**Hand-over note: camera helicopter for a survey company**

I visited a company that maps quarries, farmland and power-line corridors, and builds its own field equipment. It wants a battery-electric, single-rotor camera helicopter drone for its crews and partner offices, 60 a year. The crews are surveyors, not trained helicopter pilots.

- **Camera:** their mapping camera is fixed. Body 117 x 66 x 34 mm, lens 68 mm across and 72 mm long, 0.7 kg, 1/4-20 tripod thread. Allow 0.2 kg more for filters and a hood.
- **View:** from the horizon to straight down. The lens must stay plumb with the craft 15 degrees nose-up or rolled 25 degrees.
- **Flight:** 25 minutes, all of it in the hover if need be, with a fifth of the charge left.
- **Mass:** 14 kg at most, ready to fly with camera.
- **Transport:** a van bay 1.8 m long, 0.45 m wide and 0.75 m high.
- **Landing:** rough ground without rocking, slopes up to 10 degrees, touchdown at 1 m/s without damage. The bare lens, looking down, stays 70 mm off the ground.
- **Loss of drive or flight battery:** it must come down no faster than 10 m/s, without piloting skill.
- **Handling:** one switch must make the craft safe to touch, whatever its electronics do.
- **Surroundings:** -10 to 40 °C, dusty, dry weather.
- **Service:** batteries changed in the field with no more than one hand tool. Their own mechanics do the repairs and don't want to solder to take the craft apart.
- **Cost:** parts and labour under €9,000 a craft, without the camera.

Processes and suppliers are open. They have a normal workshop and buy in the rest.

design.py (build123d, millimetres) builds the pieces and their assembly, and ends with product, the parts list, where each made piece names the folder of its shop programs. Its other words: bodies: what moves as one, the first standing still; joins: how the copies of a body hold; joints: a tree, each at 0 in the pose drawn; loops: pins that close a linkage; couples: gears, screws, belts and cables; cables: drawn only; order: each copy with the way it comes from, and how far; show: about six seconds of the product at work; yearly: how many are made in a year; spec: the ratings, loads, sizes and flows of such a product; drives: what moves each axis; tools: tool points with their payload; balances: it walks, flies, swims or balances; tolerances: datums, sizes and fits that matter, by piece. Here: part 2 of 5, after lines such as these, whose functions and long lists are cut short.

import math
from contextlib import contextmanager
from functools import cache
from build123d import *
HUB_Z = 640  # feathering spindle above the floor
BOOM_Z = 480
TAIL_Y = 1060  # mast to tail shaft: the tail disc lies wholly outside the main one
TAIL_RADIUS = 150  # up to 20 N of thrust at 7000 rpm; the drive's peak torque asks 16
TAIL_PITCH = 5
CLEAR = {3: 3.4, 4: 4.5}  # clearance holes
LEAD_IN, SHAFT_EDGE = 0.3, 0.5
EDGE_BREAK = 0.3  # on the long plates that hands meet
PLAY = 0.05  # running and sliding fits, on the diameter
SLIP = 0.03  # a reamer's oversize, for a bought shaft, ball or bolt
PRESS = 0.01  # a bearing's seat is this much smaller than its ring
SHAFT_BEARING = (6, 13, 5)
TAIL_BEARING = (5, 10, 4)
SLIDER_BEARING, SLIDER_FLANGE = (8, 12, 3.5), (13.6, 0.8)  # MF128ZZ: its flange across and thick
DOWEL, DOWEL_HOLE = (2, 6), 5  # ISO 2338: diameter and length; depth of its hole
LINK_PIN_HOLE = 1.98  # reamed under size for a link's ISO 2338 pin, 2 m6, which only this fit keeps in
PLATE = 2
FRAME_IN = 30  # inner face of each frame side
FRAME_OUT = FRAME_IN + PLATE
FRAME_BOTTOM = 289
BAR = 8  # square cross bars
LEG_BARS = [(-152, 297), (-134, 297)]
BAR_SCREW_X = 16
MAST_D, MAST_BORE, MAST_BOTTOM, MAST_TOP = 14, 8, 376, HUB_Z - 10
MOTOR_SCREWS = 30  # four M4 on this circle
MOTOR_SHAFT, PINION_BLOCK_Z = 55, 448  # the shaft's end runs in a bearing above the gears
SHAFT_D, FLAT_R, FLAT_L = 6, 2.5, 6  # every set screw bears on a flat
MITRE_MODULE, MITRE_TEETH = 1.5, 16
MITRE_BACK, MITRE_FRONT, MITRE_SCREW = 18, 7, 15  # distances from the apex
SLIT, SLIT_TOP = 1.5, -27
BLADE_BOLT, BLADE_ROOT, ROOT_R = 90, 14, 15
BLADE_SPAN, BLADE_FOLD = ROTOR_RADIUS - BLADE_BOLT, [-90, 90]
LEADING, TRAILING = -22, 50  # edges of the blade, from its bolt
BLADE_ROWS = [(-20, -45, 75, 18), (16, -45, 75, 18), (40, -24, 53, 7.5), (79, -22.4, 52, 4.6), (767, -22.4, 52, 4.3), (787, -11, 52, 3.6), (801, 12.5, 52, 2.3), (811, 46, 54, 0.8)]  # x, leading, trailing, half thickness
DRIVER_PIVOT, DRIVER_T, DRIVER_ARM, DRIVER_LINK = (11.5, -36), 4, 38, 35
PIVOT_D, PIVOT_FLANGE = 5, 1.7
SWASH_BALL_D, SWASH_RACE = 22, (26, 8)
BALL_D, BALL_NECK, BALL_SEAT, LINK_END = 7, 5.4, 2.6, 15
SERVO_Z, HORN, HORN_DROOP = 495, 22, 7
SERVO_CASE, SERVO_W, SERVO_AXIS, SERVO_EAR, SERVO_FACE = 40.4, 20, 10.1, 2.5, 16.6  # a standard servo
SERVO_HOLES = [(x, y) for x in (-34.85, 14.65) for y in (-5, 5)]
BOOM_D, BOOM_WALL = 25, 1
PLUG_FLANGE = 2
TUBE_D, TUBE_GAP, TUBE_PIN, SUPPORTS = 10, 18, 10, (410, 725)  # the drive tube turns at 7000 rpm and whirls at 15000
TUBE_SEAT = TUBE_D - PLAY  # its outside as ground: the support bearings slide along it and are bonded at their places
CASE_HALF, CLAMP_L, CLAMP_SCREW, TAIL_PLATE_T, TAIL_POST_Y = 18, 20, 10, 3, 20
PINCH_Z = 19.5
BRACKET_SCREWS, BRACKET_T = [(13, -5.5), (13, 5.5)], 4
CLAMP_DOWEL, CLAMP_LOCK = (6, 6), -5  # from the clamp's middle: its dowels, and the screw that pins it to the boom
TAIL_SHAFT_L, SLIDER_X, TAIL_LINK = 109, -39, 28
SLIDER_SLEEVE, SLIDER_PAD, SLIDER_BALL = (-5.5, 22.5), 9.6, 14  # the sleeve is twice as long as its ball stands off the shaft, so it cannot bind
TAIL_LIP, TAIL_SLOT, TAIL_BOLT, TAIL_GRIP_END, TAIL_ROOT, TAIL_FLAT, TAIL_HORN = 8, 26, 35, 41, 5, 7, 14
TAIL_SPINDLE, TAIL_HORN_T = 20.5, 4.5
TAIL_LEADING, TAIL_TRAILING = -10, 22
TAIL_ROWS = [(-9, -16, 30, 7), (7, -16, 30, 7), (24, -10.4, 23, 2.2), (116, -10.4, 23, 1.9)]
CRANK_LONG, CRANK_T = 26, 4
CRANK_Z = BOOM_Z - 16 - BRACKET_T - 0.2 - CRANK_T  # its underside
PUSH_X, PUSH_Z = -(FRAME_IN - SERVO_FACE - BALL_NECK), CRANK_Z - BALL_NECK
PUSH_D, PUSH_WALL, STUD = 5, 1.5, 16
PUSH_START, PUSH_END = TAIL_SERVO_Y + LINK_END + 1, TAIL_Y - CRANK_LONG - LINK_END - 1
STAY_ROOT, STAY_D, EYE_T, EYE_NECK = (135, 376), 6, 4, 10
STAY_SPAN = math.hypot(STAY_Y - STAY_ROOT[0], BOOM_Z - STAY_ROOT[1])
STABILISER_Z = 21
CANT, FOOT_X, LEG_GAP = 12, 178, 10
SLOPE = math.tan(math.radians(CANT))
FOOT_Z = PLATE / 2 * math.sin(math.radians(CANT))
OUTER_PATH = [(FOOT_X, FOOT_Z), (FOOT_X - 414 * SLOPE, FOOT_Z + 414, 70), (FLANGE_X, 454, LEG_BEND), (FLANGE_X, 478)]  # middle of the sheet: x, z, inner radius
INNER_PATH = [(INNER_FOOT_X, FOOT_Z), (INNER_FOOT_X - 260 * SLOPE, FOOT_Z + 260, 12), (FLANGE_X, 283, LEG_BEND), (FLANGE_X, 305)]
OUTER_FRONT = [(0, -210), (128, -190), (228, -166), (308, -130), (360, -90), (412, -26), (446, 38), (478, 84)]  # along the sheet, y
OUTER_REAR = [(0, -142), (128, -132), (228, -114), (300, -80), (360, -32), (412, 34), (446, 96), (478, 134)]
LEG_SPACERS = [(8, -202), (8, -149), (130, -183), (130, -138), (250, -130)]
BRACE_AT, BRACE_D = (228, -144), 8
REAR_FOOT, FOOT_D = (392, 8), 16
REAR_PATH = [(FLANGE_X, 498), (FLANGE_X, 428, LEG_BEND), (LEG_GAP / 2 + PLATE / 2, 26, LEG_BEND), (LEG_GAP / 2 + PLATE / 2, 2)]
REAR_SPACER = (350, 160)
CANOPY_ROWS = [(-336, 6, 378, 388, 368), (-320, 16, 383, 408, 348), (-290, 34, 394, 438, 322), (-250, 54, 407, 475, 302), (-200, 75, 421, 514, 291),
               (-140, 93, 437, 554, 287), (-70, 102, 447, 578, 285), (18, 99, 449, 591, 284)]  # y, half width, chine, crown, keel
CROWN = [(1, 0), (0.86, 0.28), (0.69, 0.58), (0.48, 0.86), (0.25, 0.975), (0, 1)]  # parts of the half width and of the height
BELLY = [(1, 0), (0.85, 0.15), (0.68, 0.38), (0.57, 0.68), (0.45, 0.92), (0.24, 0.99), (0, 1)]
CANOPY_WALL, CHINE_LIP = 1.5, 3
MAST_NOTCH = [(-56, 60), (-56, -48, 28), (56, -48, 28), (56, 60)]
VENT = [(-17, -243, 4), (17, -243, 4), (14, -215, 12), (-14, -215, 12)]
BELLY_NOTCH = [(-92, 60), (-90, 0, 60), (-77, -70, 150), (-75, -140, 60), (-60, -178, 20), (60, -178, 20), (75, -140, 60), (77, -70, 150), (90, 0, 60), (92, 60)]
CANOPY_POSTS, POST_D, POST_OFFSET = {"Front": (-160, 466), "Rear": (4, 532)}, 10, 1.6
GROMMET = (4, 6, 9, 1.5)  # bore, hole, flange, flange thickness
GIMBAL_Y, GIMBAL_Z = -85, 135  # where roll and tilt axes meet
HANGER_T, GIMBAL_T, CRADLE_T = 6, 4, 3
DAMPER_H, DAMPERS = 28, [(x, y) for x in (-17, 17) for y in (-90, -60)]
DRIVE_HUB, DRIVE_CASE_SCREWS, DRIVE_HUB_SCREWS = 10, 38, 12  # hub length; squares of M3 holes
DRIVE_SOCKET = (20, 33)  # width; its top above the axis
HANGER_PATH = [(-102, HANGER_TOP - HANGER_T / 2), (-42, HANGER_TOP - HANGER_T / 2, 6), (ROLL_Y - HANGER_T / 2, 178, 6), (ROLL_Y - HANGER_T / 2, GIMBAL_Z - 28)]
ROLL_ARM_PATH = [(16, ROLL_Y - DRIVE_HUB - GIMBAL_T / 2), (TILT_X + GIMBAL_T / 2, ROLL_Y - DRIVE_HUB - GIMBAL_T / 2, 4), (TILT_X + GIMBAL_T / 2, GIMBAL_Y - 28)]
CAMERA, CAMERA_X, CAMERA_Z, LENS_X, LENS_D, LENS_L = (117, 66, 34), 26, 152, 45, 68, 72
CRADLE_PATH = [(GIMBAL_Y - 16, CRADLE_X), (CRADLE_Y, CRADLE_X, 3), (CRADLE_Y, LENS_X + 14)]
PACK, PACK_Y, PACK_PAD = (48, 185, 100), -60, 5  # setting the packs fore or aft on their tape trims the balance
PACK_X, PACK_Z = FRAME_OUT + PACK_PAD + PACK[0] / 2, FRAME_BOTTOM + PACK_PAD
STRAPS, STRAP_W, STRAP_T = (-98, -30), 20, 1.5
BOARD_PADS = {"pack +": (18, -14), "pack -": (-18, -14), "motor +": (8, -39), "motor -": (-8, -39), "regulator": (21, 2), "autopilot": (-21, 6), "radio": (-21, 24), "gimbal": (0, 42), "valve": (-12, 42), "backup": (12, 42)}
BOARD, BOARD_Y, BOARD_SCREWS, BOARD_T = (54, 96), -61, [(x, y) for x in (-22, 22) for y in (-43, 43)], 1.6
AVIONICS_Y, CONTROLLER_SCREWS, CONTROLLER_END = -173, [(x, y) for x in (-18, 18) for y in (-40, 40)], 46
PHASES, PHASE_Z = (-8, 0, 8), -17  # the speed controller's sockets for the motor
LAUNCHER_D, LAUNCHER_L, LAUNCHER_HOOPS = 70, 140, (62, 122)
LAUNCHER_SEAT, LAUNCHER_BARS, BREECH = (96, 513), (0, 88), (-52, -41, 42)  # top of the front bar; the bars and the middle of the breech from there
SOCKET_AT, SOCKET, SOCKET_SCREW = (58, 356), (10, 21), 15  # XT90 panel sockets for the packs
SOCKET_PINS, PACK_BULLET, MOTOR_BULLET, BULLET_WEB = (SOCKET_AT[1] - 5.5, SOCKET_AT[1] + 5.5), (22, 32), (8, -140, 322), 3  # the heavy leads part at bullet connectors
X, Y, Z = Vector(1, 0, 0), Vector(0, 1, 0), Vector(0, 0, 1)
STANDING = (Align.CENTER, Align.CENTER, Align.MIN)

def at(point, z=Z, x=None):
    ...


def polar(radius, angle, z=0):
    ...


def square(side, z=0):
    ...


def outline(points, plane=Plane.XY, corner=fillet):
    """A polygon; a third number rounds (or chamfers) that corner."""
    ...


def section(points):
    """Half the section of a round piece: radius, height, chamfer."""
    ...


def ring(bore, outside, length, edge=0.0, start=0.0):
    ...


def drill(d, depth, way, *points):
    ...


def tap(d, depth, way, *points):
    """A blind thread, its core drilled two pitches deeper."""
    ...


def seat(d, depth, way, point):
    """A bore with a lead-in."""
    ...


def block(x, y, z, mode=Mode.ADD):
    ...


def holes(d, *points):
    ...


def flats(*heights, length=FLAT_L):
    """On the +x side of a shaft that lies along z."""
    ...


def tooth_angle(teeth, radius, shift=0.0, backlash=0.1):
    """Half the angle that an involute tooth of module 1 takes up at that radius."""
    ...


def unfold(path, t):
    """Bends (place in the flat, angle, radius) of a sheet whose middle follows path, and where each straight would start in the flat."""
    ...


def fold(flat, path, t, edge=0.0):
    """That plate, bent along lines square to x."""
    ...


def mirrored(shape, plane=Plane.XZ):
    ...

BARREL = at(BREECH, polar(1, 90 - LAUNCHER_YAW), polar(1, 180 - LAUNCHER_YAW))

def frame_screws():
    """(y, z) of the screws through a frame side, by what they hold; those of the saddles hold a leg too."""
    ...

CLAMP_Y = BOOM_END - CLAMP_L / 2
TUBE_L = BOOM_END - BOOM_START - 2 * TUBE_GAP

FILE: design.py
@cache
def make_drive_tube():
    with BuildPart() as tube:
        add(ring(TUBE_D - 2, TUBE_SEAT, TUBE_L))
        drill(2, TUBE_D, X, (-TUBE_D / 2, 0, TUBE_PIN), (-TUBE_D / 2, 0, TUBE_L - TUBE_PIN))
    return tube.part


@cache
def make_drive_stub():
    """Glued and pinned in each end of the drive tube; z = 0 is the plug's face."""
    r, pin, end = TUBE_D / 2 - 1 - PLAY / 2, -PLUG_FLANGE - TUBE_GAP - TUBE_PIN, MITRE_BACK - MITRE_FRONT
    with BuildPart() as stub:
        revolve(section([(0, end), (0, pin - 8), (r, pin - 8, 0.5), (r, -SHAFT_BEARING[2]), (SHAFT_D / 2, -SHAFT_BEARING[2]), (SHAFT_D / 2, end, 0.5)]), Axis.Z)
        drill(2, TUBE_D, X, (-TUBE_D / 2, 0, pin))
        flats(MITRE_BACK - MITRE_SCREW)
    return stub.part


@cache
def make_tail_clamp():
    """The boom runs along z; y is up. One screw draws its slit shut."""
    half = [(CASE_HALF, -16, 1), (CASE_HALF, 15, 1), (7, 15, 4.5), (7, PINCH_Z + 4.5, 2)]
    with BuildPart() as clamp:
        extrude(outline(half + [(-x, y, r) for x, y, r in half[::-1]]), CLAMP_L / 2, both=True)
        seat(BOOM_D, CLAMP_L, -Z, (0, 0, CLAMP_L / 2))
        block((-SLIT / 2, SLIT / 2), (0, 30), (-CLAMP_L, CLAMP_L), Mode.SUBTRACT)
        drill(CLEAR[3], 7, -X, (0, PINCH_Z + 1, 0))
        drill(3, 7, X, (0, PINCH_Z + 1, 0))
        for side in (-1, 1):
            tap(3, 6, X * -side, *[(side * CASE_HALF, y, 0) for y in (-CLAMP_SCREW, CLAMP_SCREW)])
            drill(DOWEL[0], DOWEL_HOLE - 1, X * -side, *[(side * CASE_HALF, s * CLAMP_DOWEL[1], CLAMP_DOWEL[0]) for s in (-1, 1)])
        tap(3, 6, Y, *[(-x, -16, y) for x, y in BRACKET_SCREWS])
        drill(3, 8, Y, (0, -16, CLAMP_LOCK))
    return clamp.part


TAIL_PLATE_DOWELS = [(CLAMP_Y - TAIL_Y + CLAMP_DOWEL[0], s * CLAMP_DOWEL[1]) for s in (-1, 1)]
TAIL_PLATE_HOLES = [(CLAMP_Y - TAIL_Y, -CLAMP_SCREW), (CLAMP_Y - TAIL_Y, CLAMP_SCREW), (TAIL_POST_Y, 0)]


@cache
def make_tail_plate():
    """x points aft from the tail shaft; z = 0 is the inner face."""
    _, outside, width = SHAFT_BEARING
    front = CLAMP_Y - TAIL_Y - 7
    with BuildPart() as plate:
        extrude(outline([(front, -15, 4), (2, -15, 20), (TAIL_POST_Y + 6, -5, 4), (TAIL_POST_Y + 6, 5, 4), (2, 15, 20), (front, 15, 4)]), TAIL_PLATE_T)
        Cylinder(outside / 2 + 2.5, width + 1.2, align=STANDING)
        seat(outside - PRESS, width, Z, (0, 0, 0))
        drill(outside - 2, 2 * width, Z, (0, 0, 0))
        drill(CLEAR[3], TAIL_PLATE_T, Z, *TAIL_PLATE_HOLES)
        drill(DOWEL[0] + SLIP, TAIL_PLATE_T, Z, *TAIL_PLATE_DOWELS)
        drill(11, TAIL_PLATE_T, Z, (-18, 0, 0))
    return plate.part


@cache
def make_spacer_post():
    """Between the tail plates, and between the roots of the stays."""
    with BuildPart() as post:
        add(ring(0, 8, 2 * CASE_HALF, 0.3, -CASE_HALF))
        for side in (-1, 1):
            tap(3, 7.5, Z * -side, (0, 0, side * CASE_HALF))
    return post.part


SLIDER_HALF, YOKE_GAP, YOKE_T, YOKE_BORE = SLIDER_BEARING[2], 3, 5, SLIDER_BEARING[0] - 0.03
SLIDER_SEAT = SLIDER_BEARING[0] + PRESS / 2  # h6, for the bearings and the pressed yoke
YOKE_PIN = SLIDER_HALF + YOKE_GAP + YOKE_T / 2
SLIDER_RING_W = 2 * (SLIDER_HALF - SLIDER_FLANGE[1] - PLAY)
TAIL_HUB_X = SLIDER_X - YOKE_PIN - TAIL_LINK - TAIL_HORN * math.sin(math.radians(TAIL_PITCH))
TAIL_SHAFT_FROM = CASE_HALF + SHAFT_BEARING[2] + 1
TAIL_SHAFT_FLATS = [TAIL_SHAFT_FROM - MITRE_SCREW, TAIL_SHAFT_FROM - TAIL_HUB_X]


@cache
def make_tail_shaft():
    with BuildPart() as shaft:
        add(ring(0, SHAFT_D, TAIL_SHAFT_L, SHAFT_EDGE))
        flats(*TAIL_SHAFT_FLATS)
    return shaft.part


@cache
def make_tail_hub():
    """Its two spindles lie along z; the tail shaft passes along y."""
    half = [(7, 5, 0.5), (3.25, 5), (3.25, TAIL_LIP), (TAIL_BEARING[0] / 2, TAIL_LIP), (TAIL_BEARING[0] / 2, TAIL_SPINDLE, 0.2), (0, TAIL_SPINDLE)]
    with BuildPart() as hub:
        revolve(section(half + [(p[0], -p[1], *p[2:]) for p in half[::-1]]), Axis.Z)
        drill(SHAFT_D + 0.02, 14, Y, (0, -7, 0))
        drill(3, 7, X, (0, 0, 0))
        for side in (-1, 1):
            tap(3, 7, Z * -side, (0, 0, side * TAIL_SPINDLE))
    return hub.part


@cache
def make_tail_grip():
    """Along z from the tail shaft; its horn points along x, to the leading edge."""
    with BuildPart() as grip:
        with BuildSketch(Plane.XY.offset(BALL_NECK)):
            Circle(8)
            Rectangle(20, 2 * TAIL_FLAT, mode=Mode.INTERSECT)
        extrude(amount=TAIL_GRIP_END - BALL_NECK)
        with BuildSketch(Plane.XY.offset(BALL_NECK)):
            add(outline([(3.8, -TAIL_FLAT), (TAIL_HORN + 3.5, -2.6, 2.8), (TAIL_HORN + 3.5, 2.6, 2.8), (3.8, TAIL_FLAT)]))
        extrude(amount=TAIL_HORN_T)
        seat(TAIL_BEARING[1] - PRESS, TAIL_GRIP_END - TAIL_LIP, -Z, (0, 0, TAIL_GRIP_END))
        drill(8.5, TAIL_LIP, Z, (0, 0, 0))
        block((-9, 9), (-TAIL_ROOT / 2, TAIL_ROOT / 2), (TAIL_SLOT, TAIL_GRIP_END), Mode.SUBTRACT)
        drill(3.05, 2 * TAIL_FLAT, -Y, (0, TAIL_FLAT, TAIL_BOLT))
        drill(2.5, TAIL_HORN_T, Z, (TAIL_HORN, 0, BALL_NECK))
    return grip.part


@cache
def make_slider_sleeve():
    """Slides, oiled, on the tail shaft; z = 0 lies between its two bearings, z points outward."""
    r, bore, step, (start, end) = SLIDER_SEAT / 2, (SHAFT_D + SLIP) / 2, YOKE_PIN + YOKE_T / 2, SLIDER_SLEEVE
    with BuildPart() as sleeve:
        revolve(section([(bore, start), (r + 0.6, start), (r + 0.6, -SLIDER_HALF), (r, -SLIDER_HALF), (r, step), (r - 0.2, step + 0.5), (r - 0.2, end, 0.2), (bore, end)]), Axis.Z)
    return sleeve.part


@cache
def make_slider_ring():
    """Does not turn; its ball, along x, lies in the bellcrank. It pushes the slider either way by the flanges of its two bearings."""
    with BuildPart() as part:
        with BuildSketch():
            Circle(8)
            add(outline([(4, -6.9), (SLIDER_PAD, -3.6, 1), (SLIDER_PAD, 3.6, 1), (4, 6.9)]))
        extrude(amount=SLIDER_RING_W / 2, both=True)
        for side in (-1, 1):
            seat(SLIDER_BEARING[1] - PRESS, SLIDER_RING_W, Z * -side, (0, 0, side * SLIDER_RING_W / 2))
        drill(2.5, SLIDER_PAD, X, (0, 0, 0))
    return part.part


@cache
def make_pitch_yoke():
    with BuildPart() as yoke:
        with BuildSketch(Plane.XY.offset(-YOKE_T / 2)):
            Circle(6)
            Rectangle(2 * TAIL_HORN + 5, DRIVER_T)
            fillet([v for v in vertices() if abs(v.X) < 6.5 and abs(v.Y) > 1], 3)
        extrude(amount=YOKE_T)
        seat(YOKE_BORE, YOKE_T, -Z, (0, 0, YOKE_T / 2))
        drill(LINK_PIN_HOLE, DRIVER_T, Y, *[(s * TAIL_HORN, -DRIVER_T / 2, 0) for s in (-1, 1)])
    return yoke.part


CRANK_BOSS = BOOM_Z - SLIDER_BALL + 2.5 - CRANK_Z


@cache
def make_bellcrank():
    """Its boss reaches up round the slider's ball."""
    short = PUSH_X - SLIDER_X
    with BuildPart() as crank:
        with BuildSketch():
            add(outline([(-5.5, -4.5, 4.5), (short + 3.5, -3.5, 3.2), (short + 3.5, 3.5, 3.2), (4.5, 4.5, 6), (6, CRANK_LONG + 6, 5.5), (-6, CRANK_LONG + 6, 5.5)]))
            holes(2.5, (short, 0))
        extrude(amount=CRANK_T)
        with Locations((0, CRANK_LONG, 0)):
            Cylinder(5.5, CRANK_BOSS, align=STANDING)
        seat(BALL_D + SLIP, CRANK_BOSS, -Z, (0, CRANK_LONG, CRANK_BOSS))
        seat(PIVOT_D, CRANK_T, -Z, (0, 0, CRANK_T))
    return crank.part


CRANK_PIVOT = (SLIDER_X, TAIL_Y - CRANK_LONG - CLAMP_Y)


@cache
def make_crank_bracket():
    x, y = CRANK_PIVOT
    with BuildPart() as bracket:
        with BuildSketch():
            add(outline([(CASE_HALF, -CLAMP_L / 2, 2), (CASE_HALF, CLAMP_L / 2, 2), (x - 5.5, y + 5.5, 5), (x - 5.5, y - 5.5, 5), (0, -CLAMP_L / 2, 10)]))
            holes(CLEAR[3], *BRACKET_SCREWS, (0, CLAMP_LOCK))
            holes(3, CRANK_PIVOT)
        extrude(amount=BRACKET_T)
    return bracket.part


@cache
def make_pushrod():
    """A tube with a stud in each end. The tail blades push back with up to 25 N; in its guide it buckles at about 100."""
    with BuildPart() as rod:
        add(ring(PUSH_D - 2 * PUSH_WALL, PUSH_D, PUSH_END - PUSH_START))
        tap(3, STUD / 2 + 1, Z, (0, 0, 0))
        tap(3, STUD / 2 + 1, -Z, (0, 0, PUSH_END - PUSH_START))
    return rod.part


BAND_BORE, BAND_D = BOOM_D + 0.3, BOOM_D + 6  # fittings bonded round the boom: it runs along z, y is up


@cache
def make_pushrod_guide():
    eye = (-PUSH_X, PUSH_Z - BOOM_Z)
    with BuildPart() as guide:
        with BuildSketch():
            Circle(BAND_D / 2)
            with Locations(eye):
                Circle(6.5)
            add(outline([(-1, -12), (eye[0] - 3, eye[1]), (eye[0] + 3, eye[1]), (7, -11)]))
            holes(BAND_BORE, (0, 0))
            holes(PUSH_D + 3, eye)
        extrude(amount=4, both=True)
    return guide.part


@cache
def make_antenna_mount():
    with BuildPart() as mount:
        with BuildSketch():
            Circle(BAND_D / 2)
            add(outline([(-5, 0), (5, 0), (5, 28), (-5, 28)]))
            holes(BAND_BORE, (0, 0))
        extrude(amount=8, both=True)
        with Locations(at((0, 27, 0), Y)):
            Cylinder(20, 3, align=STANDING)
    return mount.part


STABILISER_SCREWS = (-7, 7)


@cache
def make_stay_band():
    with BuildPart() as band:
        with BuildSketch():
            Circle(BAND_D / 2)
            add(outline([(-5, 0), (5, 0), (5, STABILISER_Z, 1), (-5, STABILISER_Z, 1)]))
        extrude(amount=12, both=True)
        with Locations(at((0, 0, 0), X)):
            Cylinder(5, 2 * CASE_HALF)
        drill(BAND_BORE, 24, Z, (0, 0, -12))
        for side in (-1, 1):
            drill(4, 7, X * -side, (side * CASE_HALF, 0, 0))  # heat-set inserts
        drill(4, 6, -Y, *[(0, STABILISER_Z, z) for z in STABILISER_SCREWS])
    return band.part


@cache
def make_stabiliser():
    with BuildPart() as plate:
        with BuildSketch():
            add(outline([(0, -30, 12), (32, -6, 6), (32, 22, 4), (0, 15, 30), (-32, 22, 4), (-32, -6, 6)]))
            holes(CLEAR[3], *[(0, y) for y in STABILISER_SCREWS])
        extrude(amount=PLATE)
    return plate.part


@cache
def make_stay():
    return ring(STAY_D - 2, STAY_D, STAY_SPAN - 2 * EYE_NECK)


@cache
def make_stay_eye():
    with BuildPart() as eye:
        with BuildSketch():
            Circle(4.5)
            add(outline([(0, -3.5), (EYE_NECK, -3.5), (EYE_NECK, 3.5), (0, 3.5)]))
            holes(CLEAR[3], (0, 0))
        extrude(amount=EYE_T / 2, both=True)
        with Locations(at((EYE_NECK - 2, 0, 0), X)):
            Cylinder(STAY_D / 2 + 1.4, 16, align=STANDING)
        drill(STAY_D + 0.2, 14, X, (EYE_NECK, 0, 0))
    return eye.part


# ================================================================ legs
INNER_SHIFT = (LEG_GAP + PLATE) * SLOPE  # the inner plate starts this much further up the leg


def leg_edge(points, count):
    """A fair curve through the points, as so many tangent arcs."""
    curve = Edge.make_spline([Vector(p) for p in points])
    arcs = [Edge.make_tangent_arc(curve @ 0, curve % 0, curve @ (1 / count))]
    for k in range(2, count + 1):
        arcs.append(Edge.make_tangent_arc(arcs[-1] @ 1, arcs[-1] % 1, curve @ (k / count)))
    return arcs


def outer_leg_flat():
    starts = unfold(OUTER_PATH, PLATE)[1]
    (_, front), (_, rear), end = OUTER_FRONT[-1], OUTER_REAR[-1], starts[-1]
    with BuildSketch() as flat:
        with BuildLine():
            add(leg_edge(OUTER_FRONT, 12) + leg_edge(OUTER_REAR, 12))
            Polyline(OUTER_FRONT[-1], (starts[2] - 6, front + 8), (end, front + 8), (end, rear + 4), (starts[2] - 6, rear + 4), OUTER_REAR[-1])
            Line(OUTER_REAR[0], OUTER_FRONT[0])
        make_face()
        fillet([v for v in vertices() if v.X < 0.1 or v.X > end - 0.1], 3)
        holes(CLEAR[3], *LEG_SPACERS, BRACE_AT, *[(starts[2] + z - OUTER_PATH[2][1], y) for y, z in frame_screws()["outer"]])
    return flat.sketch


def inner_leg_flat():
    bends, starts = unfold(INNER_PATH, PLATE)
    end, front, rear = starts[-1], LEG_BARS[0][0] - 14, LEG_BARS[1][0] + 8
    with BuildSketch() as flat:
        with BuildLine():
            ahead, behind = (bends[0][0] + 14, -156), (bends[0][0] + 14, -103)
            add(leg_edge([*OUTER_FRONT[:3], ahead], 6) + leg_edge([*OUTER_REAR[:3], behind], 6))
            Polyline(ahead, (starts[2] - 8, front), (end, front), (end, rear), (starts[2] - 8, rear), behind)
            Line(OUTER_REAR[0], OUTER_FRONT[0])
        make_face()
        fillet([v for v in vertices() if v.X < 0.1 or v.X > end - 0.1], 3)
        holes(CLEAR[3], *[(s - INNER_SHIFT, y) for s, y in [*LEG_SPACERS, BRACE_AT]], *[(starts[2] + z - INNER_PATH[2][1], y) for y, z in LEG_BARS])
    return flat.sketch


REAR_LEAN = math.degrees(math.atan2(REAR_PATH[1][0] - REAR_PATH[2][0], REAR_PATH[1][1] - REAR_PATH[2][1]))
REAR_HALF_GAP = REAR_PATH[2][0] + (REAR_SPACER[1] - REAR_PATH[2][1]) * math.tan(math.radians(REAR_LEAN)) - PLATE / 2 / math.cos(math.radians(REAR_LEAN))


def rear_leg_flat():
    """x runs down the leg from its top edge."""
    starts, top, foot = unfold(REAR_PATH, PLATE)[1], REAR_PATH[0][1], REAR_FOOT[0]
    end = starts[-1]
    with BuildSketch() as flat:
        add(outline([(0, 262, 8), (50, 232, 20), (228, 298, 400), (338, 340, 400), (end, foot - 7, 4), (end, foot + 7, 4), (338, 368, 400), (228, 348, 400), (50, 324, 60), (0, 312, 6)]))
        add(outline([(82, 278, 10), (228, 318, 200), (272, 340, 2.5), (228, 339, 200), (82, 318, 8)]), mode=Mode.SUBTRACT)
        spacer = starts[1] + (REAR_PATH[1][1] - REAR_SPACER[1]) / math.cos(math.radians(REAR_LEAN)) + PLATE / 2 * math.tan(math.radians(REAR_LEAN))
        holes(CLEAR[3], *[(top - z, y) for y, z in frame_screws()["rear"]], (spacer, REAR_SPACER[0]), (end - REAR_FOOT[1] + REAR_PATH[-1][1], foot))
    return flat.sketch


@cache
def make_outer_leg_left():
    return fold(outer_leg_flat(), OUTER_PATH, PLATE, EDGE_BREAK)


@cache
def make_outer_leg_right():
    return mirrored(make_outer_leg_left())


@cache
def make_inner_leg_left():
    return fold(inner_leg_flat(), INNER_PATH, PLATE, EDGE_BREAK)


@cache
def make_inner_leg_right():
    return mirrored(make_inner_leg_left())


@cache
def make_rear_leg_left():
    return fold(rear_leg_flat(), REAR_PATH, PLATE, EDGE_BREAK)


@cache
def make_rear_leg_right():
    return mirrored(make_rear_leg_left())


def mitred_end(end, way, angle, offset):
    """Where the thread in a rod's slanted end starts, and the way it faces; the rod lies along z and the face leans to +x."""
    normal = Vector(math.sin(math.radians(angle)), 0, way * math.cos(math.radians(angle)))
    return Vector(offset, 0, end - way * offset * math.tan(math.radians(angle))), normal


def mitred_rod(d, *ends):
    """A round rod with an M3 thread square to each end face; ends as for mitred_end."""
    with BuildPart() as rod:
        with Locations((0, 0, ends[0][0] - d)):
            Cylinder(d / 2, ends[1][0] - ends[0][0] + 2 * d, align=STANDING)
        for end in ends:
            point, normal = mitred_end(*end)
            split(bisect_by=Plane(point, z_dir=normal), keep=Keep.BOTTOM)
            tap(3, 7.5, -normal, point)
    return rod.part


def leg_point(s, y, depth):
    """A point on the left front leg: s along the outer plate, depth inward from that plate's middle."""
    c, n = math.cos(math.radians(CANT)), math.sin(math.radians(CANT))
    return Vector(FOOT_X - s * n - depth * c, y, FOOT_Z + s * c - depth * n)


BRACE_OFFSET = 0.9
BRACE_SEAT = leg_point(*BRACE_AT, 1.5 * PLATE + LEG_GAP)
BRACE_ENDS = [(way * (BRACE_SEAT.X + BRACE_OFFSET * SLOPE), way, CANT, BRACE_OFFSET) for way in (-1, 1)]
REAR_SPACER_ENDS = [(way * REAR_HALF_GAP, way, REAR_LEAN, 0) for way in (-1, 1)]


@cache
def make_leg_brace():
    return mitred_rod(BRACE_D, *BRACE_ENDS)


@cache
def make_rear_spacer():
    return mitred_rod(BRACE_D, *REAR_SPACER_ENDS)


@cache
def make_rear_foot():
    return ring(CLEAR[3], FOOT_D, LEG_GAP, 0.5, -LEG_GAP / 2)


# ================================================================ canopy
def canopy_row(y):
    """Half width, chine, crown and keel at y, on smooth curves through the rows."""
    rows = CANOPY_ROWS
    k = min(max(sum(r[0] <= y for r in rows) - 1, 0), len(rows) - 2)
    slope = lambda j, i: (rows[min(j + 1, len(rows) - 1)][i] - rows[max(j - 1, 0)][i]) / (rows[min(j + 1, len(rows) - 1)][0] - rows[max(j - 1, 0)][0])
    h = rows[k + 1][0] - rows[k][0]
    t = (y - rows[k][0]) / h
    return [(1 + 2 * t) * (1 - t) ** 2 * rows[k][i] + t * (1 - t) ** 2 * h * slope(k, i) + t * t * (3 - 2 * t) * rows[k + 1][i] + t * t * (t - 1) * h * slope(k + 1, i) for i in range(1, 5)]


def canopy_stations(start, end):
    return [start + (end - start) * k / 20 for k in range(21)]


def canopy_section(side, y):
    """The inner face above (1) or below (-1) the chine."""
    shape, (half, chine, crown, keel) = CROWN if side > 0 else BELLY, canopy_row(y)
    base, apex = chine + side * 0.5, crown - CANOPY_WALL if side > 0 else keel + CANOPY_WALL
    points = [Vector(a * (half - CANOPY_WALL), y, base + b * (apex - base)) for a, b in [*shape, *[(-a, b) for a, b in shape[-2::-1]]]]
    return Edge.make_spline(points, parameters=list(range(len(points))))


@cache
def canopy_core(side, past):
    """The room inside; it runs past the open end."""
    curves = [canopy_section(side, y) for y in canopy_stations(CANOPY_ROWS[0][0], CANOPY_ROWS[-1][0] + past)]
    return Solid.make_loft([Wire([c, *Wire.make_polygon([c @ 1, c @ 1 - Z * 2 * side, c @ 0 - Z * 2 * side, c @ 0], close=False).edges()]) for c in curves])


@cache
def canopy_skin(side):
    """The core, grown by one wall all round."""
    wires = []
    for y in canopy_stations(CANOPY_ROWS[0][0] - CANOPY_WALL, CANOPY_ROWS[-1][0]):
        curve, ahead, points = canopy_section(side, y), canopy_section(side, y + 0.2), []
        for t in (k / 28 for k in range(29)):
            normal = Y.cross(curve % t) * side
            grown = CANOPY_WALL * math.hypot(1, (ahead @ t - curve @ t).dot(normal) / 0.2)
            points.append(curve @ t + (normal * grown if 0 < t < 1 else X * grown / normal.X))
        wires.append(Wire([Edge.make_spline(points, parameters=list(range(len(points)))), Edge.make_line(points[-1], points[0])]))
    return Solid.make_loft(wires)


def chine_band(low, high, lip=CHINE_LIP, start=CANOPY_ROWS[0][0] - CANOPY_WALL - CHINE_LIP, end=CANOPY_ROWS[-1][0]):
    """The joining flange that runs along the chine."""
    rows = [(y, *canopy_row(y)[:2]) for y in canopy_stations(start, end)]
    return Solid.make_loft([Wire.make_polygon([(-w - lip, y, z + low), (w + lip, y, z + low), (w + lip, y, z + high), (-w - lip, y, z + high)]) for y, w, z in rows])


@cache
def canopy_seat(name):
    """Where a left canopy post meets the skin, and the way that the skin faces there."""
    y, z = CANOPY_POSTS[name]
    point, normal = max(canopy_skin(1).find_intersection_points(Axis((0, y, z), X)), key=lambda hit: hit[0].X)
    return point, normal if normal.X > 0 else -normal


def canopy_post_ends(name):
    point, normal = canopy_seat(name)
    return [(0, -1, 0, 0), (point.X - FRAME_OUT - (CANOPY_WALL + GROMMET[3]) / normal.X, 1, math.degrees(math.acos(normal.X)), POST_OFFSET)]


def canopy_post_place(name, side):
    normal = canopy_seat(name)[1]
    return at((side * FRAME_OUT, *CANOPY_POSTS[name]), X * side, Vector(0, normal.Y, normal.Z))


def grommet_places():
    ends = [(canopy_post_place(name, side), *mitred_end(*canopy_post_ends(name)[1])) for name in CANOPY_POSTS for side in (1, -1)]
    return [place * at(point + normal * (CANOPY_WALL + GROMMET[3]), normal) for place, point, normal in ends]


@cache
def make_canopy_top():
    with BuildPart() as shell:
        add(canopy_skin(1))
        add(chine_band(0, CANOPY_WALL))
        add(canopy_core(1, 2), mode=Mode.SUBTRACT)
        for opening in (MAST_NOTCH, VENT):
            extrude(outline(opening), HUB_Z, mode=Mode.SUBTRACT)
        with Locations(*grommet_places()):
            Cylinder(GROMMET[1] / 2, 10, mode=Mode.SUBTRACT)
    return shell.part


@cache
def make_canopy_belly():
    with BuildPart() as shell:
        add(canopy_skin(-1))
        add(chine_band(-CANOPY_WALL, 0))
        add(canopy_core(-1, 2), mode=Mode.SUBTRACT)
        extrude(outline(BELLY_NOTCH), HUB_Z, mode=Mode.SUBTRACT)
    return shell.part


@cache
def make_front_canopy_post():
    return mitred_rod(POST_D, *canopy_post_ends("Front"))


@cache
def make_rear_canopy_post():
    return mitred_rod(POST_D, *canopy_post_ends("Rear"))


# ================================================================ gimbal
def drive_seat(x):
    holes(30, (x, 0))
    holes(CLEAR[3], *[p + X * x for p in square(DRIVE_CASE_SCREWS)])


def hub_seat(x):
    holes(8, (x, 0))
    holes(CLEAR[3], *[p + X * x for p in square(DRIVE_HUB_SCREWS)])

def hanger_flat():
    """A damped top plate, a ladder, and the seat of the roll motor."""
    bends, starts = unfold(HANGER_PATH, HANGER_T)
    top, knee, end = bends[0][0], bends[1][0], starts[-1]
    half = [(0, 27, 5), (top - 8, 27, 4), (top - 8, 14, 2), (knee + 10, 14, 2), (knee + 15, 26, 4), (end, 26, 5)]
    with BuildSketch() as flat:
        add(outline(half + [(x, -y, r) for x, y, r in half[::-1]]))
        for start, stop in ((top + 14, top + 38), (top + 43, knee - 14)):
            with Locations(((start + stop) / 2, 0)):
                RectangleRounded(stop - start, 18, 2, mode=Mode.SUBTRACT)
        holes(CLEAR[3], *[(y - HANGER_PATH[0][0], x) for x, y in DAMPERS])
        holes(16, (26, 0))
        drive_seat(end - 28)
    return flat.sketch


def roll_arm_flat():
    bends, starts = unfold(ROLL_ARM_PATH, GIMBAL_T)
    start, stop, end = bends[0][0] + 14, starts[-1] - 66, starts[-1]
    half = [(0, 14, 8), (end - 66, 14, 6), (end - 56, 28, 4), (end, 28, 5)]
    with BuildSketch() as flat:
        add(outline(half + [(x, -y, r) for x, y, r in half[::-1]]))
        with Locations(((start + stop) / 2, 0)):
            RectangleRounded(stop - start, 13, 4, mode=Mode.SUBTRACT)
        hub_seat(ROLL_ARM_PATH[0][0])
        drive_seat(end - 28)
    return flat.sketch


TRIPOD_Z = CAMERA_Z + CAMERA[2] / 2


def cradle_flat():
    """y is the height above the tilt axis."""
    bends, starts = unfold(CRADLE_PATH, CRADLE_T)
    knee, end, low, high = bends[0][0], starts[-1], CAMERA_Z - GIMBAL_Z + 2, CAMERA_Z + CAMERA[2] - GIMBAL_Z - 2
    with BuildSketch() as flat:
        add(outline([(0, -15, 10), (30, -15, 10), (knee - 10, low, 4), (end, low, 5), (end, high, 5), (26, high, 10), (0, 14, 10)]))
        hub_seat(GIMBAL_Y - CRADLE_PATH[0][0])
        with Locations((end - 20, TRIPOD_Z - GIMBAL_Z)):  # 1/4-20 tripod screw; the slot balances the camera
            SlotOverall(22, 6.6, mode=Mode.SUBTRACT)
    return flat.sketch


@cache
def make_gimbal_hanger():
    return fold(hanger_flat(), HANGER_PATH, HANGER_T)


@cache
def make_roll_arm():
    return fold(roll_arm_flat(), ROLL_ARM_PATH, GIMBAL_T)


@cache
def make_camera_cradle():
    return fold(cradle_flat(), CRADLE_PATH, CRADLE_T)


# ================================================================ parachute launcher and power board
# In a failure the autopilot cuts the motor and stalls both rotors at full pitch, which takes about a second; then the valve fills the breech behind the sealed piston.
# At about 3.6 bar three nylon screws shear, and the stored air throws the parachute out at about 9.5 m/s. It passes about 130 mm under the blade tips and 300 mm beside
# the tail rotor, and stays in its bag, with piston and cap tied to it, until its 4 m bridle is taut. The bridle tears its ties off the boom and pulls at the tail,
# outside the main disc, so the craft comes down nose first.
LAUNCHER_BORE, LAUNCHER_WALL, LAUNCHER_SPIGOT, BREECH_D = LAUNCHER_D - 2, 3, 21, 63
PLUNGER_D, CUP_D, PISTON_L, CAP_SPIGOT, LID_T = LAUNCHER_BORE - 0.6, 57, 16, 12, 1.5
PISTON_Z, MUZZLE_Z = LAUNCHER_WALL + LAUNCHER_SPIGOT, LAUNCHER_WALL + LAUNCHER_L
SEAL, SEAL_GROOVE, SEAL_Z = (63, 2.5), (63.9, 3.15), 4
SEAL_LEAD_IN, SEAL_LEAD_ANGLE = 2, 17  # ISO 3601-2: both mouths of the tube are wider than the O-rings, which go in with silicone grease
SHEAR_ANGLES, SHEAR_Z, CAP_SHEAR_Z = (90, 210, 330), 11, -9
BRIDLE_D, BRIDLE_HOLE, BRIDLE_SIDE = 3, (0, -24), (X + Z).normalized()
SADDLE_T, HOOP = 6, (3, 10)
SADDLE_SEAT, SADDLE_RECESS = 4, 7.5  # its screws are sunk, to clear the tube: height and diameter of their seats


@cache
def make_launcher_saddle():
    """z = 0 lies on its two cross bars, whose flanks take the recoil; the tube is bonded in its hoops."""
    (wall, width), (front, rear) = HOOP, LAUNCHER_BARS
    with BuildPart() as saddle:
        with BuildSketch():
            add(outline([(22, front - 8, 4), (22, rear + 8, 4), (-30, rear + 8, 6), (-50, front + 16, 6), (-40, front - 8, 6)]))
            add(outline([(12, front + 10, 4), (12, rear - 26, 4), (-8, rear - 26, 4), (-16, front + 26, 4), (-12, front + 10, 4)]), mode=Mode.SUBTRACT)
            holes(CLEAR[3], *[(s * BAR_SCREW_X, y) for s in (-1, 1) for y in LAUNCHER_BARS])
        extrude(amount=SADDLE_T)
        drill(SADDLE_RECESS, SADDLE_T, Z, *[(s * BAR_SCREW_X, y, SADDLE_SEAT) for s in (-1, 1) for y in LAUNCHER_BARS])
        for y in LAUNCHER_BARS:
            block((-22, 18), (y + BAR / 2 + 0.1, y + BAR / 2 + 3.5), (-4, 0))
        with Locations(BARREL):
            for z in LAUNCHER_HOOPS:
                add(ring(0, LAUNCHER_D + 2 * wall, width, start=z - width / 2))
                block((-14, 14), (-BREECH[2], 0), (z - width / 2, z + width / 2))
            block((-3, 3), (-BREECH[2], -LAUNCHER_D / 2 + 1), LAUNCHER_HOOPS)
            Cylinder(LAUNCHER_D / 2 + 0.15, MUZZLE_Z, align=STANDING, mode=Mode.SUBTRACT)
    return saddle.part


@cache
def make_launcher_base():
    """The breech, bonded in the tube; it holds 65 ml."""
    spigot = LAUNCHER_BORE / 2 - 0.1
    with BuildPart() as base:
        revolve(section([(0, 0), (LAUNCHER_D / 2 - 0.2, 0, 0.5), (LAUNCHER_D / 2 - 0.2, LAUNCHER_WALL), (spigot, LAUNCHER_WALL), (spigot, PISTON_Z, 0.5), (BREECH_D / 2, PISTON_Z), (BREECH_D / 2, LAUNCHER_WALL), (0, LAUNCHER_WALL)]), Axis.Z)
        drill(5, LAUNCHER_WALL, Z, (0, 0, 0))
    return base.part


@cache
def make_launcher_tube():
    r, bore = LAUNCHER_D / 2, LAUNCHER_BORE / 2
    mouth = bore + SEAL_LEAD_IN * math.tan(math.radians(SEAL_LEAD_ANGLE))
    with BuildPart() as tube:
        revolve(section([(bore, SEAL_LEAD_IN), (mouth, 0), (r, 0), (r, LAUNCHER_L), (mouth, LAUNCHER_L), (bore, LAUNCHER_L - SEAL_LEAD_IN)]), Axis.Z)
        for angle in SHEAR_ANGLES:
            drill(4.2, 3, polar(-1, angle), polar(LAUNCHER_D / 2, angle, LAUNCHER_SPIGOT + SHEAR_Z))
        drill(3.2, 3, -Y, (0, LAUNCHER_D / 2, LAUNCHER_L + CAP_SHEAR_Z))
    return tube.part


def seal_groove(z):
    r, root, half = PLUNGER_D / 2, SEAL_GROOVE[0] / 2, SEAL_GROOVE[1] / 2
    return [(r, z - half), (root, z - half), (root, z + half), (r, z + half)]


@cache
def make_launcher_piston():
    r, cup = PLUNGER_D / 2, CUP_D / 2
    with BuildPart() as piston:
        revolve(section([(0, 0), (r, 0, 0.5), *seal_groove(SEAL_Z), (r, PISTON_L, 0.5), (cup, PISTON_L), (cup, LAUNCHER_WALL), (0, LAUNCHER_WALL)]), Axis.Z)
        for angle in SHEAR_ANGLES:
            drill(4, 8, polar(-1, angle), polar(r, angle, SHEAR_Z))
    return piston.part


@cache
def make_launcher_cap():
    """A nylon screw keeps it in, warm or cold, and an O-ring keeps the rain out."""
    r, cup, rim = PLUNGER_D / 2, CUP_D / 2, LAUNCHER_D / 2 - 0.2
    with BuildPart() as cap:
        revolve(section([(cup, -CAP_SPIGOT), (r, -CAP_SPIGOT, 0.5), *seal_groove(-SEAL_Z), (r, 0), (rim, 0), (rim, LID_T, 0.5), (0, LID_T), (0, 0), (cup, 0)]), Axis.Z)
        drill(3, 6, -Y, (0, r, CAP_SHEAR_Z))
        drill(BRIDLE_D + 1, LID_T, Z, (*BRIDLE_HOLE, 0))
    return cap.part


@cache
def make_power_board():
    with BuildPart() as board:
        with BuildSketch():
            Rectangle(*BOARD)
            holes(3.2, *BOARD_SCREWS)
            holes(4.4, *[BOARD_PADS[f"{lead} {pole}"] for lead in ("pack", "motor") for pole in "+-"])
        extrude(amount=BOARD_T)
    return board.part


# ================================================================ bought parts
def hexagon(across, depth, point, way=Z, mode=Mode.ADD):
    corners = [tuple(polar(across / math.sqrt(3), 60 * k))[:2] for k in range(6)]
    extrude(outline(corners, Plane(Vector(point), x_dir=X, z_dir=way)), depth, mode=mode)


HEADS = {2.5: (4.5, 2), 3: (5.5, 2.5), 4: (7, 3), 5: (8.5, 4), 6: (10, 5)}  # ISO 4762: head, key


@cache
def make_cap_screw(d, length):
    head, key = HEADS[d]
    with BuildPart() as screw:
        revolve(section([(0, -length), (d / 2, -length, 0.12 * d), (d / 2, 0), (head / 2, 0), (head / 2, d, 0.1 * d), (0, d)]), Axis.Z)
        hexagon(key, 0.55 * d, (0, 0, d), -Z, Mode.SUBTRACT)
    return screw.part


@cache
def make_button_screw(length):
    """ISO 7380, M3."""
    with BuildPart() as screw:
        with BuildSketch(Plane.XZ):
            with BuildLine():
                Polyline((1.3, 1.65), (0, 1.65), (0, -length), (1.15, -length), (1.5, 0.35 - length), (1.5, 0), (2.85, 0), (2.85, 0.25))
                RadiusArc((2.85, 0.25), (1.3, 1.65), -3)
            make_face()
        revolve(axis=Axis.Z)
        hexagon(2, 1.1, (0, 0, 1.65), -Z, Mode.SUBTRACT)
    return screw.part


@cache
def make_set_screw(length):
    """ISO 4026, M3."""
    with BuildPart() as screw:
        revolve(section([(0, -length), (1.5, -length, 0.35), (1.5, 0), (0, 0)]), Axis.Z)
        hexagon(1.5, 0.39 * length, (0, 0, 0), -Z, Mode.SUBTRACT)
    return screw.part


@cache
def make_locknut(d):
    across, metal, height = {3: (5.5, 2.4, 4), 4: (7, 3.2, 5), 5: (8, 4.7, 6.2)}[d]  # ISO 10511
    with BuildPart() as nut:
        hexagon(across, metal, (0, 0, 0))
        with Locations((0, 0, metal)):
            Cone(0.47 * across, 0.4 * across, height - metal, align=STANDING)
        drill(d, height, Z, (0, 0, 0))
    return nut.part


@cache
def make_plain_ring(bore, outside, length, start=0):
    return ring(bore, outside, length, start=start)


def race_split(size):
    return size[0] + 0.32 * (size[1] - size[0])


@cache
def make_inner_ring(size):
    return ring(size[0], race_split(size), size[2])


@cache
def make_outer_ring(size, flange=None):
    """With balls and shields; a flange stands at z = 0."""
    r, land, out, width = race_split(size) / 2 + 0.05, size[1] / 2 - 0.09 * (size[1] - size[0]), size[1] / 2, size[2]
    with BuildPart() as part:
        revolve(section([(r, 0.3), (land, 0.3), (land, 0), (out, 0), (out, width), (land, width), (land, width - 0.3), (r, width - 0.3)]), Axis.Z)
        if flange:
            add(ring(2 * land, *flange))
    return part.part


@cache
def make_housing_washer(size):
    """The housing's race of a thrust bearing, with the ball cage."""
    with BuildPart() as part:
        add(ring(size[0] + 0.2, size[1] - 0.05, 0.3 * size[2]))
        add(ring(size[0] + 0.8, size[1] - 0.8, 0.4 * size[2], start=0.3 * size[2]))
    return part.part


@cache
def make_shaft_washer(size):
    return ring(size[0], size[1] - 0.3, 0.3 * size[2], start=0.7 * size[2])


def airfoil(x, leading, trailing, half, land):
    """The upper side of a NACA four-digit section, with a land at the trailing edge."""
    parts = [(1 - math.cos(math.pi * k / 12)) / 2 for k in range(13)]
    rise = lambda s: 10 * half * (0.2969 * s ** 0.5 - 0.126 * s - 0.3516 * s ** 2 + 0.2843 * s ** 3 - 0.1036 * s ** 4) + land * s
    return Edge.make_spline([Vector(x, leading + (trailing - leading) * s, rise(s)) for s in parts], parameters=list(range(13)))


def blade_skin(rows, land):
    curves = [airfoil(*row, land) for row in rows]
    return Solid.make_loft([Wire([c, *Wire.make_polygon([c @ 1, c @ 1 - Z * 2, c @ 0 - Z * 2, c @ 0], close=False).edges()]) for c in curves], ruled=True)


@cache
def make_main_blade():
    """Moulded carbon, with a steel bush in its solid root; the origin is the bolt."""
    plan = [(0, -ROOT_R), (24, -ROOT_R, 60), (79, LEADING), (767, LEADING, 30), (787, -10, 30), (801, 14, 30), (BLADE_SPAN, TRAILING, 1), (77, TRAILING, 12), (26, ROOT_R, 20), (0, ROOT_R)]
    with BuildPart() as blade:
        extrude(outline(plan), BLADE_ROOT / 2)
        revolve(section([(0, 0), (ROOT_R, 0), (ROOT_R, BLADE_ROOT / 2, 1), (0, BLADE_ROOT / 2)]), Axis.Z)
        add(blade_skin(BLADE_ROWS, 0.45), mode=Mode.INTERSECT)
        mirror(about=Plane.XY)
        drill(5 + SLIP, BLADE_ROOT, -Z, (0, 0, BLADE_ROOT / 2))
    return blade.part


@cache
def make_tail_blade():
    span = TAIL_RADIUS - TAIL_BOLT
    with BuildPart() as blade:
        extrude(outline([(0, -7), (24, TAIL_LEADING, 40), (span, TAIL_LEADING, 8), (span, TAIL_TRAILING, 2), (28, TAIL_TRAILING, 6), (11, 7, 8), (0, 7)]), TAIL_ROOT / 2)
        revolve(section([(0, 0), (7, 0), (7, TAIL_ROOT / 2, 0.5), (0, TAIL_ROOT / 2)]), Axis.Z)
        add(blade_skin(TAIL_ROWS, 0.3), mode=Mode.INTERSECT)
        mirror(about=Plane.XY)
        drill(3.05, TAIL_ROOT, -Z, (0, 0, TAIL_ROOT / 2))
    return blade.part


@cache
def make_mitre_gear():
    """Acetal teeth on a steel hub; the apex is the origin, the hub lies toward +z, the set screw along +y."""
    pitch, virtual = MITRE_MODULE * MITRE_TEETH / 2, MITRE_TEETH * math.sqrt(2)

    def teeth(z):
        flank = lambda h, side, k: polar(z * math.tan(math.pi / 4 + math.atan(2 * h / virtual)), 360 * k / MITRE_TEETH + side * math.sqrt(2) * tooth_angle(virtual, virtual / 2 + h, backlash=0.14), z)
        return Wire.make_polygon([flank(h, side, k) for k in range(MITRE_TEETH) for side in (-1, 1) for h in (-1.25, 0, 1)[::-side]])

    with BuildPart() as gear:
        add(Solid.make_loft([teeth(6), teeth(14)], ruled=True))
        revolve(section([(0, 9), (7, 9), (9, 7), (pitch + 1.4, pitch - 1.4), (pitch - 1.4, pitch + 1.4), (0, pitch + 1.4)]), Axis.Z, mode=Mode.INTERSECT)
        revolve(section([(0, MITRE_FRONT), (4, MITRE_FRONT), (4, 13), (7, 13), (7, MITRE_BACK - 0.5), (4, MITRE_BACK - 0.5), (4, MITRE_BACK), (0, MITRE_BACK)]), Axis.Z)
        drill(SHAFT_D, MITRE_BACK, Z, (0, 0, 0))
        drill(3, 7, Y, (0, 0, MITRE_SCREW))
    return gear.part


@cache
def make_swash_ball():
    with BuildPart() as ball:
        Sphere(SWASH_BALL_D / 2)
        Box(30, 30, 14, mode=Mode.INTERSECT)
        drill(MAST_D + PLAY, 14, Z, (0, 0, -7))
    return ball.part


@cache
def make_swash_race():
    with BuildPart() as race:
        Cylinder(SWASH_RACE[0] / 2, SWASH_RACE[1])
        Sphere(SWASH_BALL_D / 2 + 0.03, mode=Mode.SUBTRACT)
    return race.part


@cache
def make_link_ball():
    """Bored for an M2.5 screw; its neck stands on the lever at -z."""
    with BuildPart() as ball:
        Sphere(BALL_D / 2)
        block((-4, 4), (-4, 4), (BALL_SEAT, 4), Mode.SUBTRACT)
        revolve(section([(0, -BALL_NECK), (2.6, -BALL_NECK), (2.6, 0.8 - BALL_NECK), (1.9, -3.4), (1.9, 0), (0, 0)]), Axis.Z)
        drill(2.55, BALL_NECK + BALL_SEAT, Z, (0, 0, -BALL_NECK))
    return ball.part


@cache
def make_stud_ball():
    """Its M2.5 stud points to -z."""
    neck = SLIDER_BALL - SLIDER_PAD
    with BuildPart() as ball:
        Sphere(BALL_D / 2)
        block((-4, 4), (-4, 4), (BALL_SEAT, 4), Mode.SUBTRACT)
        revolve(section([(0, -neck - 3), (1.25, -neck - 3, 0.3), (1.25, -neck), (2.4, -neck), (2.4, 0.6 - neck), (1.7, -3.3), (1.7, 0), (0, 0)]), Axis.Z)
        hexagon(2, 2, (0, 0, BALL_SEAT), -Z, Mode.SUBTRACT)
    return ball.part


def link_eye():
    Cylinder(5, 3)
    block((0, 8), (-2.2, 2.2), (-1.5, 1.5))


@cache
def make_link_end():
    with BuildPart() as end:
        link_eye()
        with Locations(at((7, 0, 0), X)):
            Cylinder(2.75, LINK_END - 7, align=STANDING)
        drill(3, LINK_END - 7.5, -X, (LINK_END, 0, 0))
        Sphere(BALL_D / 2 + 0.03, mode=Mode.SUBTRACT)
    return end.part


@cache
def make_radius_link(length, crossed):
    """An eye at the origin and a fork at x = length, whose pin lies across the eye's axis or along it."""
    with BuildPart() as link:
        link_eye()
        block((7, length - 6), (-2.2, 2.2), (-2, 2))
        with Locations(Pos(length, 0, 0) * Rot(90 * crossed, 0, 0)):
            with Locations((-2.5, 0, 0)):
                Box(10, 5, 8)
            Box(9.4, 5, DRIVER_T + 0.1, mode=Mode.SUBTRACT)
            Cylinder(1.025, 8, mode=Mode.SUBTRACT)
        Sphere(BALL_D / 2 + 0.03, mode=Mode.SUBTRACT)
    return link.part


@cache
def make_servo_case():
    """The ears' underside is z = 0, the output's axis is z."""
    middle = SERVO_AXIS - SERVO_CASE / 2
    with BuildPart() as case:
        with BuildSketch(Plane.XY.offset(-26.7)):
            with Locations((middle, 0)):
                RectangleRounded(SERVO_CASE, SERVO_W, 1)
        extrude(amount=36.7)
        with BuildSketch():
            with Locations((middle, 0)):
                RectangleRounded(54.5, SERVO_W, 1.6)
            holes(3.2, *SERVO_HOLES)  # with their eyelets
        extrude(amount=SERVO_EAR)
        with Locations((0, 0, 10)):
            Cylinder(6.5, 1.6, align=STANDING)
        drill(6, 8, -Z, (0, 0, 11.6))
    return case.part


@cache
def make_servo_output():
    """The 25-tooth spline with its aluminium horn, which points along x."""
    with BuildPart() as output:
        add(ring(0, 5.9, 9, start=3.7))
        add(ring(0, 10, SERVO_FACE - 12.6, start=12.6))
        extrude(outline([(0, -4.5), (HORN + 3.5, -3, 2.8), (HORN + 3.5, 3, 2.8), (0, 4.5)], Plane.XY.offset(12.6)), SERVO_FACE - 12.6)
        add(ring(0, 5.4, 1.5, start=SERVO_FACE))
        drill(2.5, 5, -Z, (HORN, 0, SERVO_FACE))
    return output.part


@cache
def make_motor_stator():
    """The mounting face is z = 0."""
    with BuildPart() as stator:
        revolve(section([(3.05, 0), (27, 0, 1.5), (27, -8), (22.5, -8), (22.5, -50), (3.05, -50)]), Axis.Z)
        drill(4, 7, -Z, *square(MOTOR_SCREWS / math.sqrt(2)))
        drill(8, 4, -Z, *[polar(21, 90 * k) for k in range(4)])
    return stator.part


@cache
def make_motor_rotor():
    with BuildPart() as rotor:
        revolve(section([(0, MOTOR_SHAFT), (3, MOTOR_SHAFT, 0.5), (3, -50.1), (23, -50.1), (23, -8.5), (28, -8.5), (28, -57, 3), (0, -57)]), Axis.Z)
        drill(9, 8, Z, *[polar(15, 60 * k, -57) for k in range(6)])
        flats(13, length=12)
    return rotor.part


@cache
def make_gimbal_drive_case():
    """Direct-drive motor with its encoder and driver; the mounting face is z = 0."""
    with BuildPart() as case:
        with BuildSketch():
            RectangleRounded(54, 54, 6)
        extrude(amount=-14)
        revolve(section([(0, -14), (26, -14), (26, -20), (27, -20), (27, -62, 2), (18, -62), (18, -64), (0, -64)]), Axis.Z)
        block((-DRIVE_SOCKET[0] / 2, DRIVE_SOCKET[0] / 2), (27, DRIVE_SOCKET[1]), (-13, -1))  # socket for supply and CAN
        drill(26.1, 20, -Z, (0, 0, 0))
        drill(3, 7, -Z, *square(DRIVE_CASE_SCREWS))
    return case.part


@cache
def make_gimbal_drive_hub():
    with BuildPart() as hub:
        add(ring(0, 26, DRIVE_HUB + 19.9, start=-19.9))
        drill(3, 7, -Z, *square(DRIVE_HUB_SCREWS, DRIVE_HUB))
    return hub.part


def camera_body():
    """Lens down: the mount's face is z = 0, the base with its 1/4-20 socket faces +y."""
    width, height, depth = CAMERA
    with BuildPart() as body:
        Box(width, height, depth, align=STANDING)
        fillet(body.edges(), 6)
        extrude(outline([(2 - width / 2, 10), (2 - width / 2, -16, 9), (34 - width / 2, -16, 9), (34 - width / 2, 10)], Plane.XZ), height / 2 - 3, both=True)  # hand grip
        for x, z, d in ((-46, 22, 17), (-25, 20, 17), (-42, -4, 10)):  # dials and shutter button
            with Locations(at((x, 4 - height / 2, z), -Y)):
                Cylinder(d / 2, 7, align=STANDING)
        for side in (-1, 1):  # strap lugs
            with Locations(at((side * width / 2, 12 - height / 2, depth - 10), Y)):
                add(ring(0, 9, 2.5, 0.5))
            drill(2, 2.5, Y, (side * (width / 2 + 2), 12 - height / 2, depth - 10))
        block((8, 30), (-height / 2 - 2, 0), (8, 26))  # accessory shoe
        block((-28, 48), (-22, 26), (depth, depth + 2))  # screen
        drill(6.35, 6, -Y, (LENS_X - CAMERA_X, height / 2, TRIPOD_Z - CAMERA_Z))
    return body.part


def camera_lens():
    r = LENS_D / 2
    with BuildPart() as lens:
        revolve(section([(0, 0), (r - 4, 0), (r - 4, -5), (r - 2, -5), (r - 2, -16), (r, -17), (r, -36), (r - 2, -37), (r - 2, -43), (r + 0.5, -44), (r + 0.5, -63), (r - 5, -65), (r - 5, -LENS_L, 1),
                         (r - 9, -LENS_L), (r - 11, 4 - LENS_L), (0, 2 - LENS_L)]), Axis.Z)
        with Locations((0, 0, -26.5), (0, 0, -53.5)):
            with PolarLocations(r + 0.3, 24):  # ribs of the zoom and focus rings
                Box(2, 2.5, 15, mode=Mode.SUBTRACT)
    return lens.part


@cache
def make_camera():
    pieces = [camera_body(), Pos(LENS_X - CAMERA_X, 0, 0) * camera_lens()]
    with BuildPart() as camera:
        add(pieces)
    return camera.part


@cache
def make_case(width, length, height, edge=2):
    with BuildPart() as case:
        Box(width, length, height, align=STANDING)
        fillet(case.edges().filter_by(Axis.Z), edge)
    return case.part


LEAD, LEAD_SUNK = (7.5, 4), 15
LEAD_X, LEAD_REACH, LEAD_Z, PLUG_TOP = 58, 30, 22, -14  # from the pack's front face and the tray


@cache
def make_pack():
    """Six pouch cells side by side in a shrink sleeve."""
    with BuildPart() as pack:
        Box(*PACK, align=STANDING)
        fillet(pack.edges().filter_by(Axis.X), 8)
        with Locations(*[(PACK[0] * (k / 6 - 0.5), s * PACK[1] / 2, 0) for k in range(1, 6) for s in (-1, 1)]):
            Cylinder(1.2, PACK[2], align=STANDING, mode=Mode.SUBTRACT)
        with BuildSketch(Plane.XZ.offset(PACK[1] / 2)):  # the balance lead leaves under the sleeve
            with Locations((0, LEAD_Z - PACK_PAD)):
                SlotOverall(LEAD[0] + 2 * (PACK_X - LEAD_X), LEAD[1])
        extrude(amount=-LEAD_SUNK, mode=Mode.SUBTRACT)
    return pack.part


@cache
def make_balance_lead():
    with BuildPart() as lead:
        with BuildLine(Plane.YZ):
            FilletPolyline((LEAD_SUNK, LEAD_Z), (-LEAD_REACH, LEAD_Z), (-LEAD_REACH, PLUG_TOP - 5), radius=18)
        with BuildSketch(Plane.XZ.offset(-LEAD_SUNK)):
            with Locations((0, LEAD_Z)):
                SlotOverall(*LEAD)
        sweep()
    return lead.part


@cache
def make_balance_plug():
    with BuildPart() as plug:
        block((-12, 12), (-4, 4), (-24, 0))
        block((-11, 11), (-3, 3), (-30, -24))
        with BuildSketch():
            SlotOverall(*LEAD)
        extrude(amount=-5, mode=Mode.SUBTRACT)
        with Locations(*[(3 * k, 0, -30) for k in range(-3, 4)]):
            Box(1.6, 2, 8, mode=Mode.SUBTRACT)
    return plug.part


@cache
def make_pack_socket():
    with BuildPart() as socket:
        add(make_case(SOCKET[0] + 2, 2 * SOCKET_SCREW + 8, 2.5, 3))
        add(Pos(0, 0, -14) * make_case(*SOCKET, 14, 1.5))
        block((-4, 4), (-9.5, 9.5), (-8, 3), Mode.SUBTRACT)
        drill(3.2, 3, Z, (0, -SOCKET_SCREW, 0), (0, SOCKET_SCREW, 0))
    return socket.part


@cache
def make_pack_plug():
    with BuildPart() as plug:
        block((-4.02, 4.02), (-9.5, 9.5), (-7.5, 2.5))
        add(Pos(0, 0, 2.5) * make_case(*SOCKET, 18, 1.5))
    return plug.part


@cache
def make_pack_strap():
    """Round the pack, the frame side and the tray."""
    x0, x1, z0, z1 = FRAME_IN, FRAME_OUT + PACK_PAD + PACK[0], FRAME_BOTTOM - PLATE, PACK_Z + PACK[2]
    with BuildPart() as strap:
        extrude(outline([(x, z, STRAP_T) for x, z in ((x0 - STRAP_T, z0 - STRAP_T), (x1 + STRAP_T, z0 - STRAP_T), (x1 + STRAP_T, z1 + STRAP_T), (x0 - STRAP_T, z1 + STRAP_T))], Plane.XZ), STRAP_W / 2, both=True)
        block((x0, x1), (-STRAP_W, STRAP_W), (z0, z1), Mode.SUBTRACT)
    return strap.part


@cache
def make_speed_controller():
    """Hangs under the deck, fins down."""
    with BuildPart() as case:
        block((-23, 23), (-CONTROLLER_END, CONTROLLER_END), (-28, 0))
        with Locations(*[(5 * k, 0, -28) for k in range(-4, 5)]):
            Box(2.5, 2 * CONTROLLER_END, 14, mode=Mode.SUBTRACT)
        drill(4, 9, -Y, *[(x, CONTROLLER_END, PHASE_Z) for x in PHASES])
        drill(3, 6, -Z, *CONTROLLER_SCREWS)
    return case.part


@cache
def make_bullet_connector():
    """Plugged together, with a lead in each end."""
    half = [(0, BULLET_WEB), (2.55, BULLET_WEB), (2.55, 11), (4, 11, 0.5)]
    with BuildPart() as pair:
        revolve(section(half + [(p[0], -p[1], *p[2:]) for p in half[::-1]]), Axis.Z)
    return pair.part


@cache
def make_phase_plug():
    with BuildPart() as plug:
        revolve(section([(0, -8), (2.01, -8, 0.6), (2.01, 0), (2.8, 0), (2.8, 8), (1.7, 8), (1.7, 3), (0, 3)]), Axis.Z)
    return plug.part


@cache
def make_autopilot():
    with BuildPart() as case:
        add(make_case(44, 94, 17, 4))
        add(make_case(38, 38, 31, 4))
        block((-19, 19), (36, 47), (6, 15), Mode.SUBTRACT)  # servo rail
    return case.part


@cache
def make_antenna():
    with BuildPart() as puck:
        Cylinder(22, 17, align=STANDING)
        fillet(puck.edges().sort_by(Axis.Z)[-1], 5)
    return puck.part
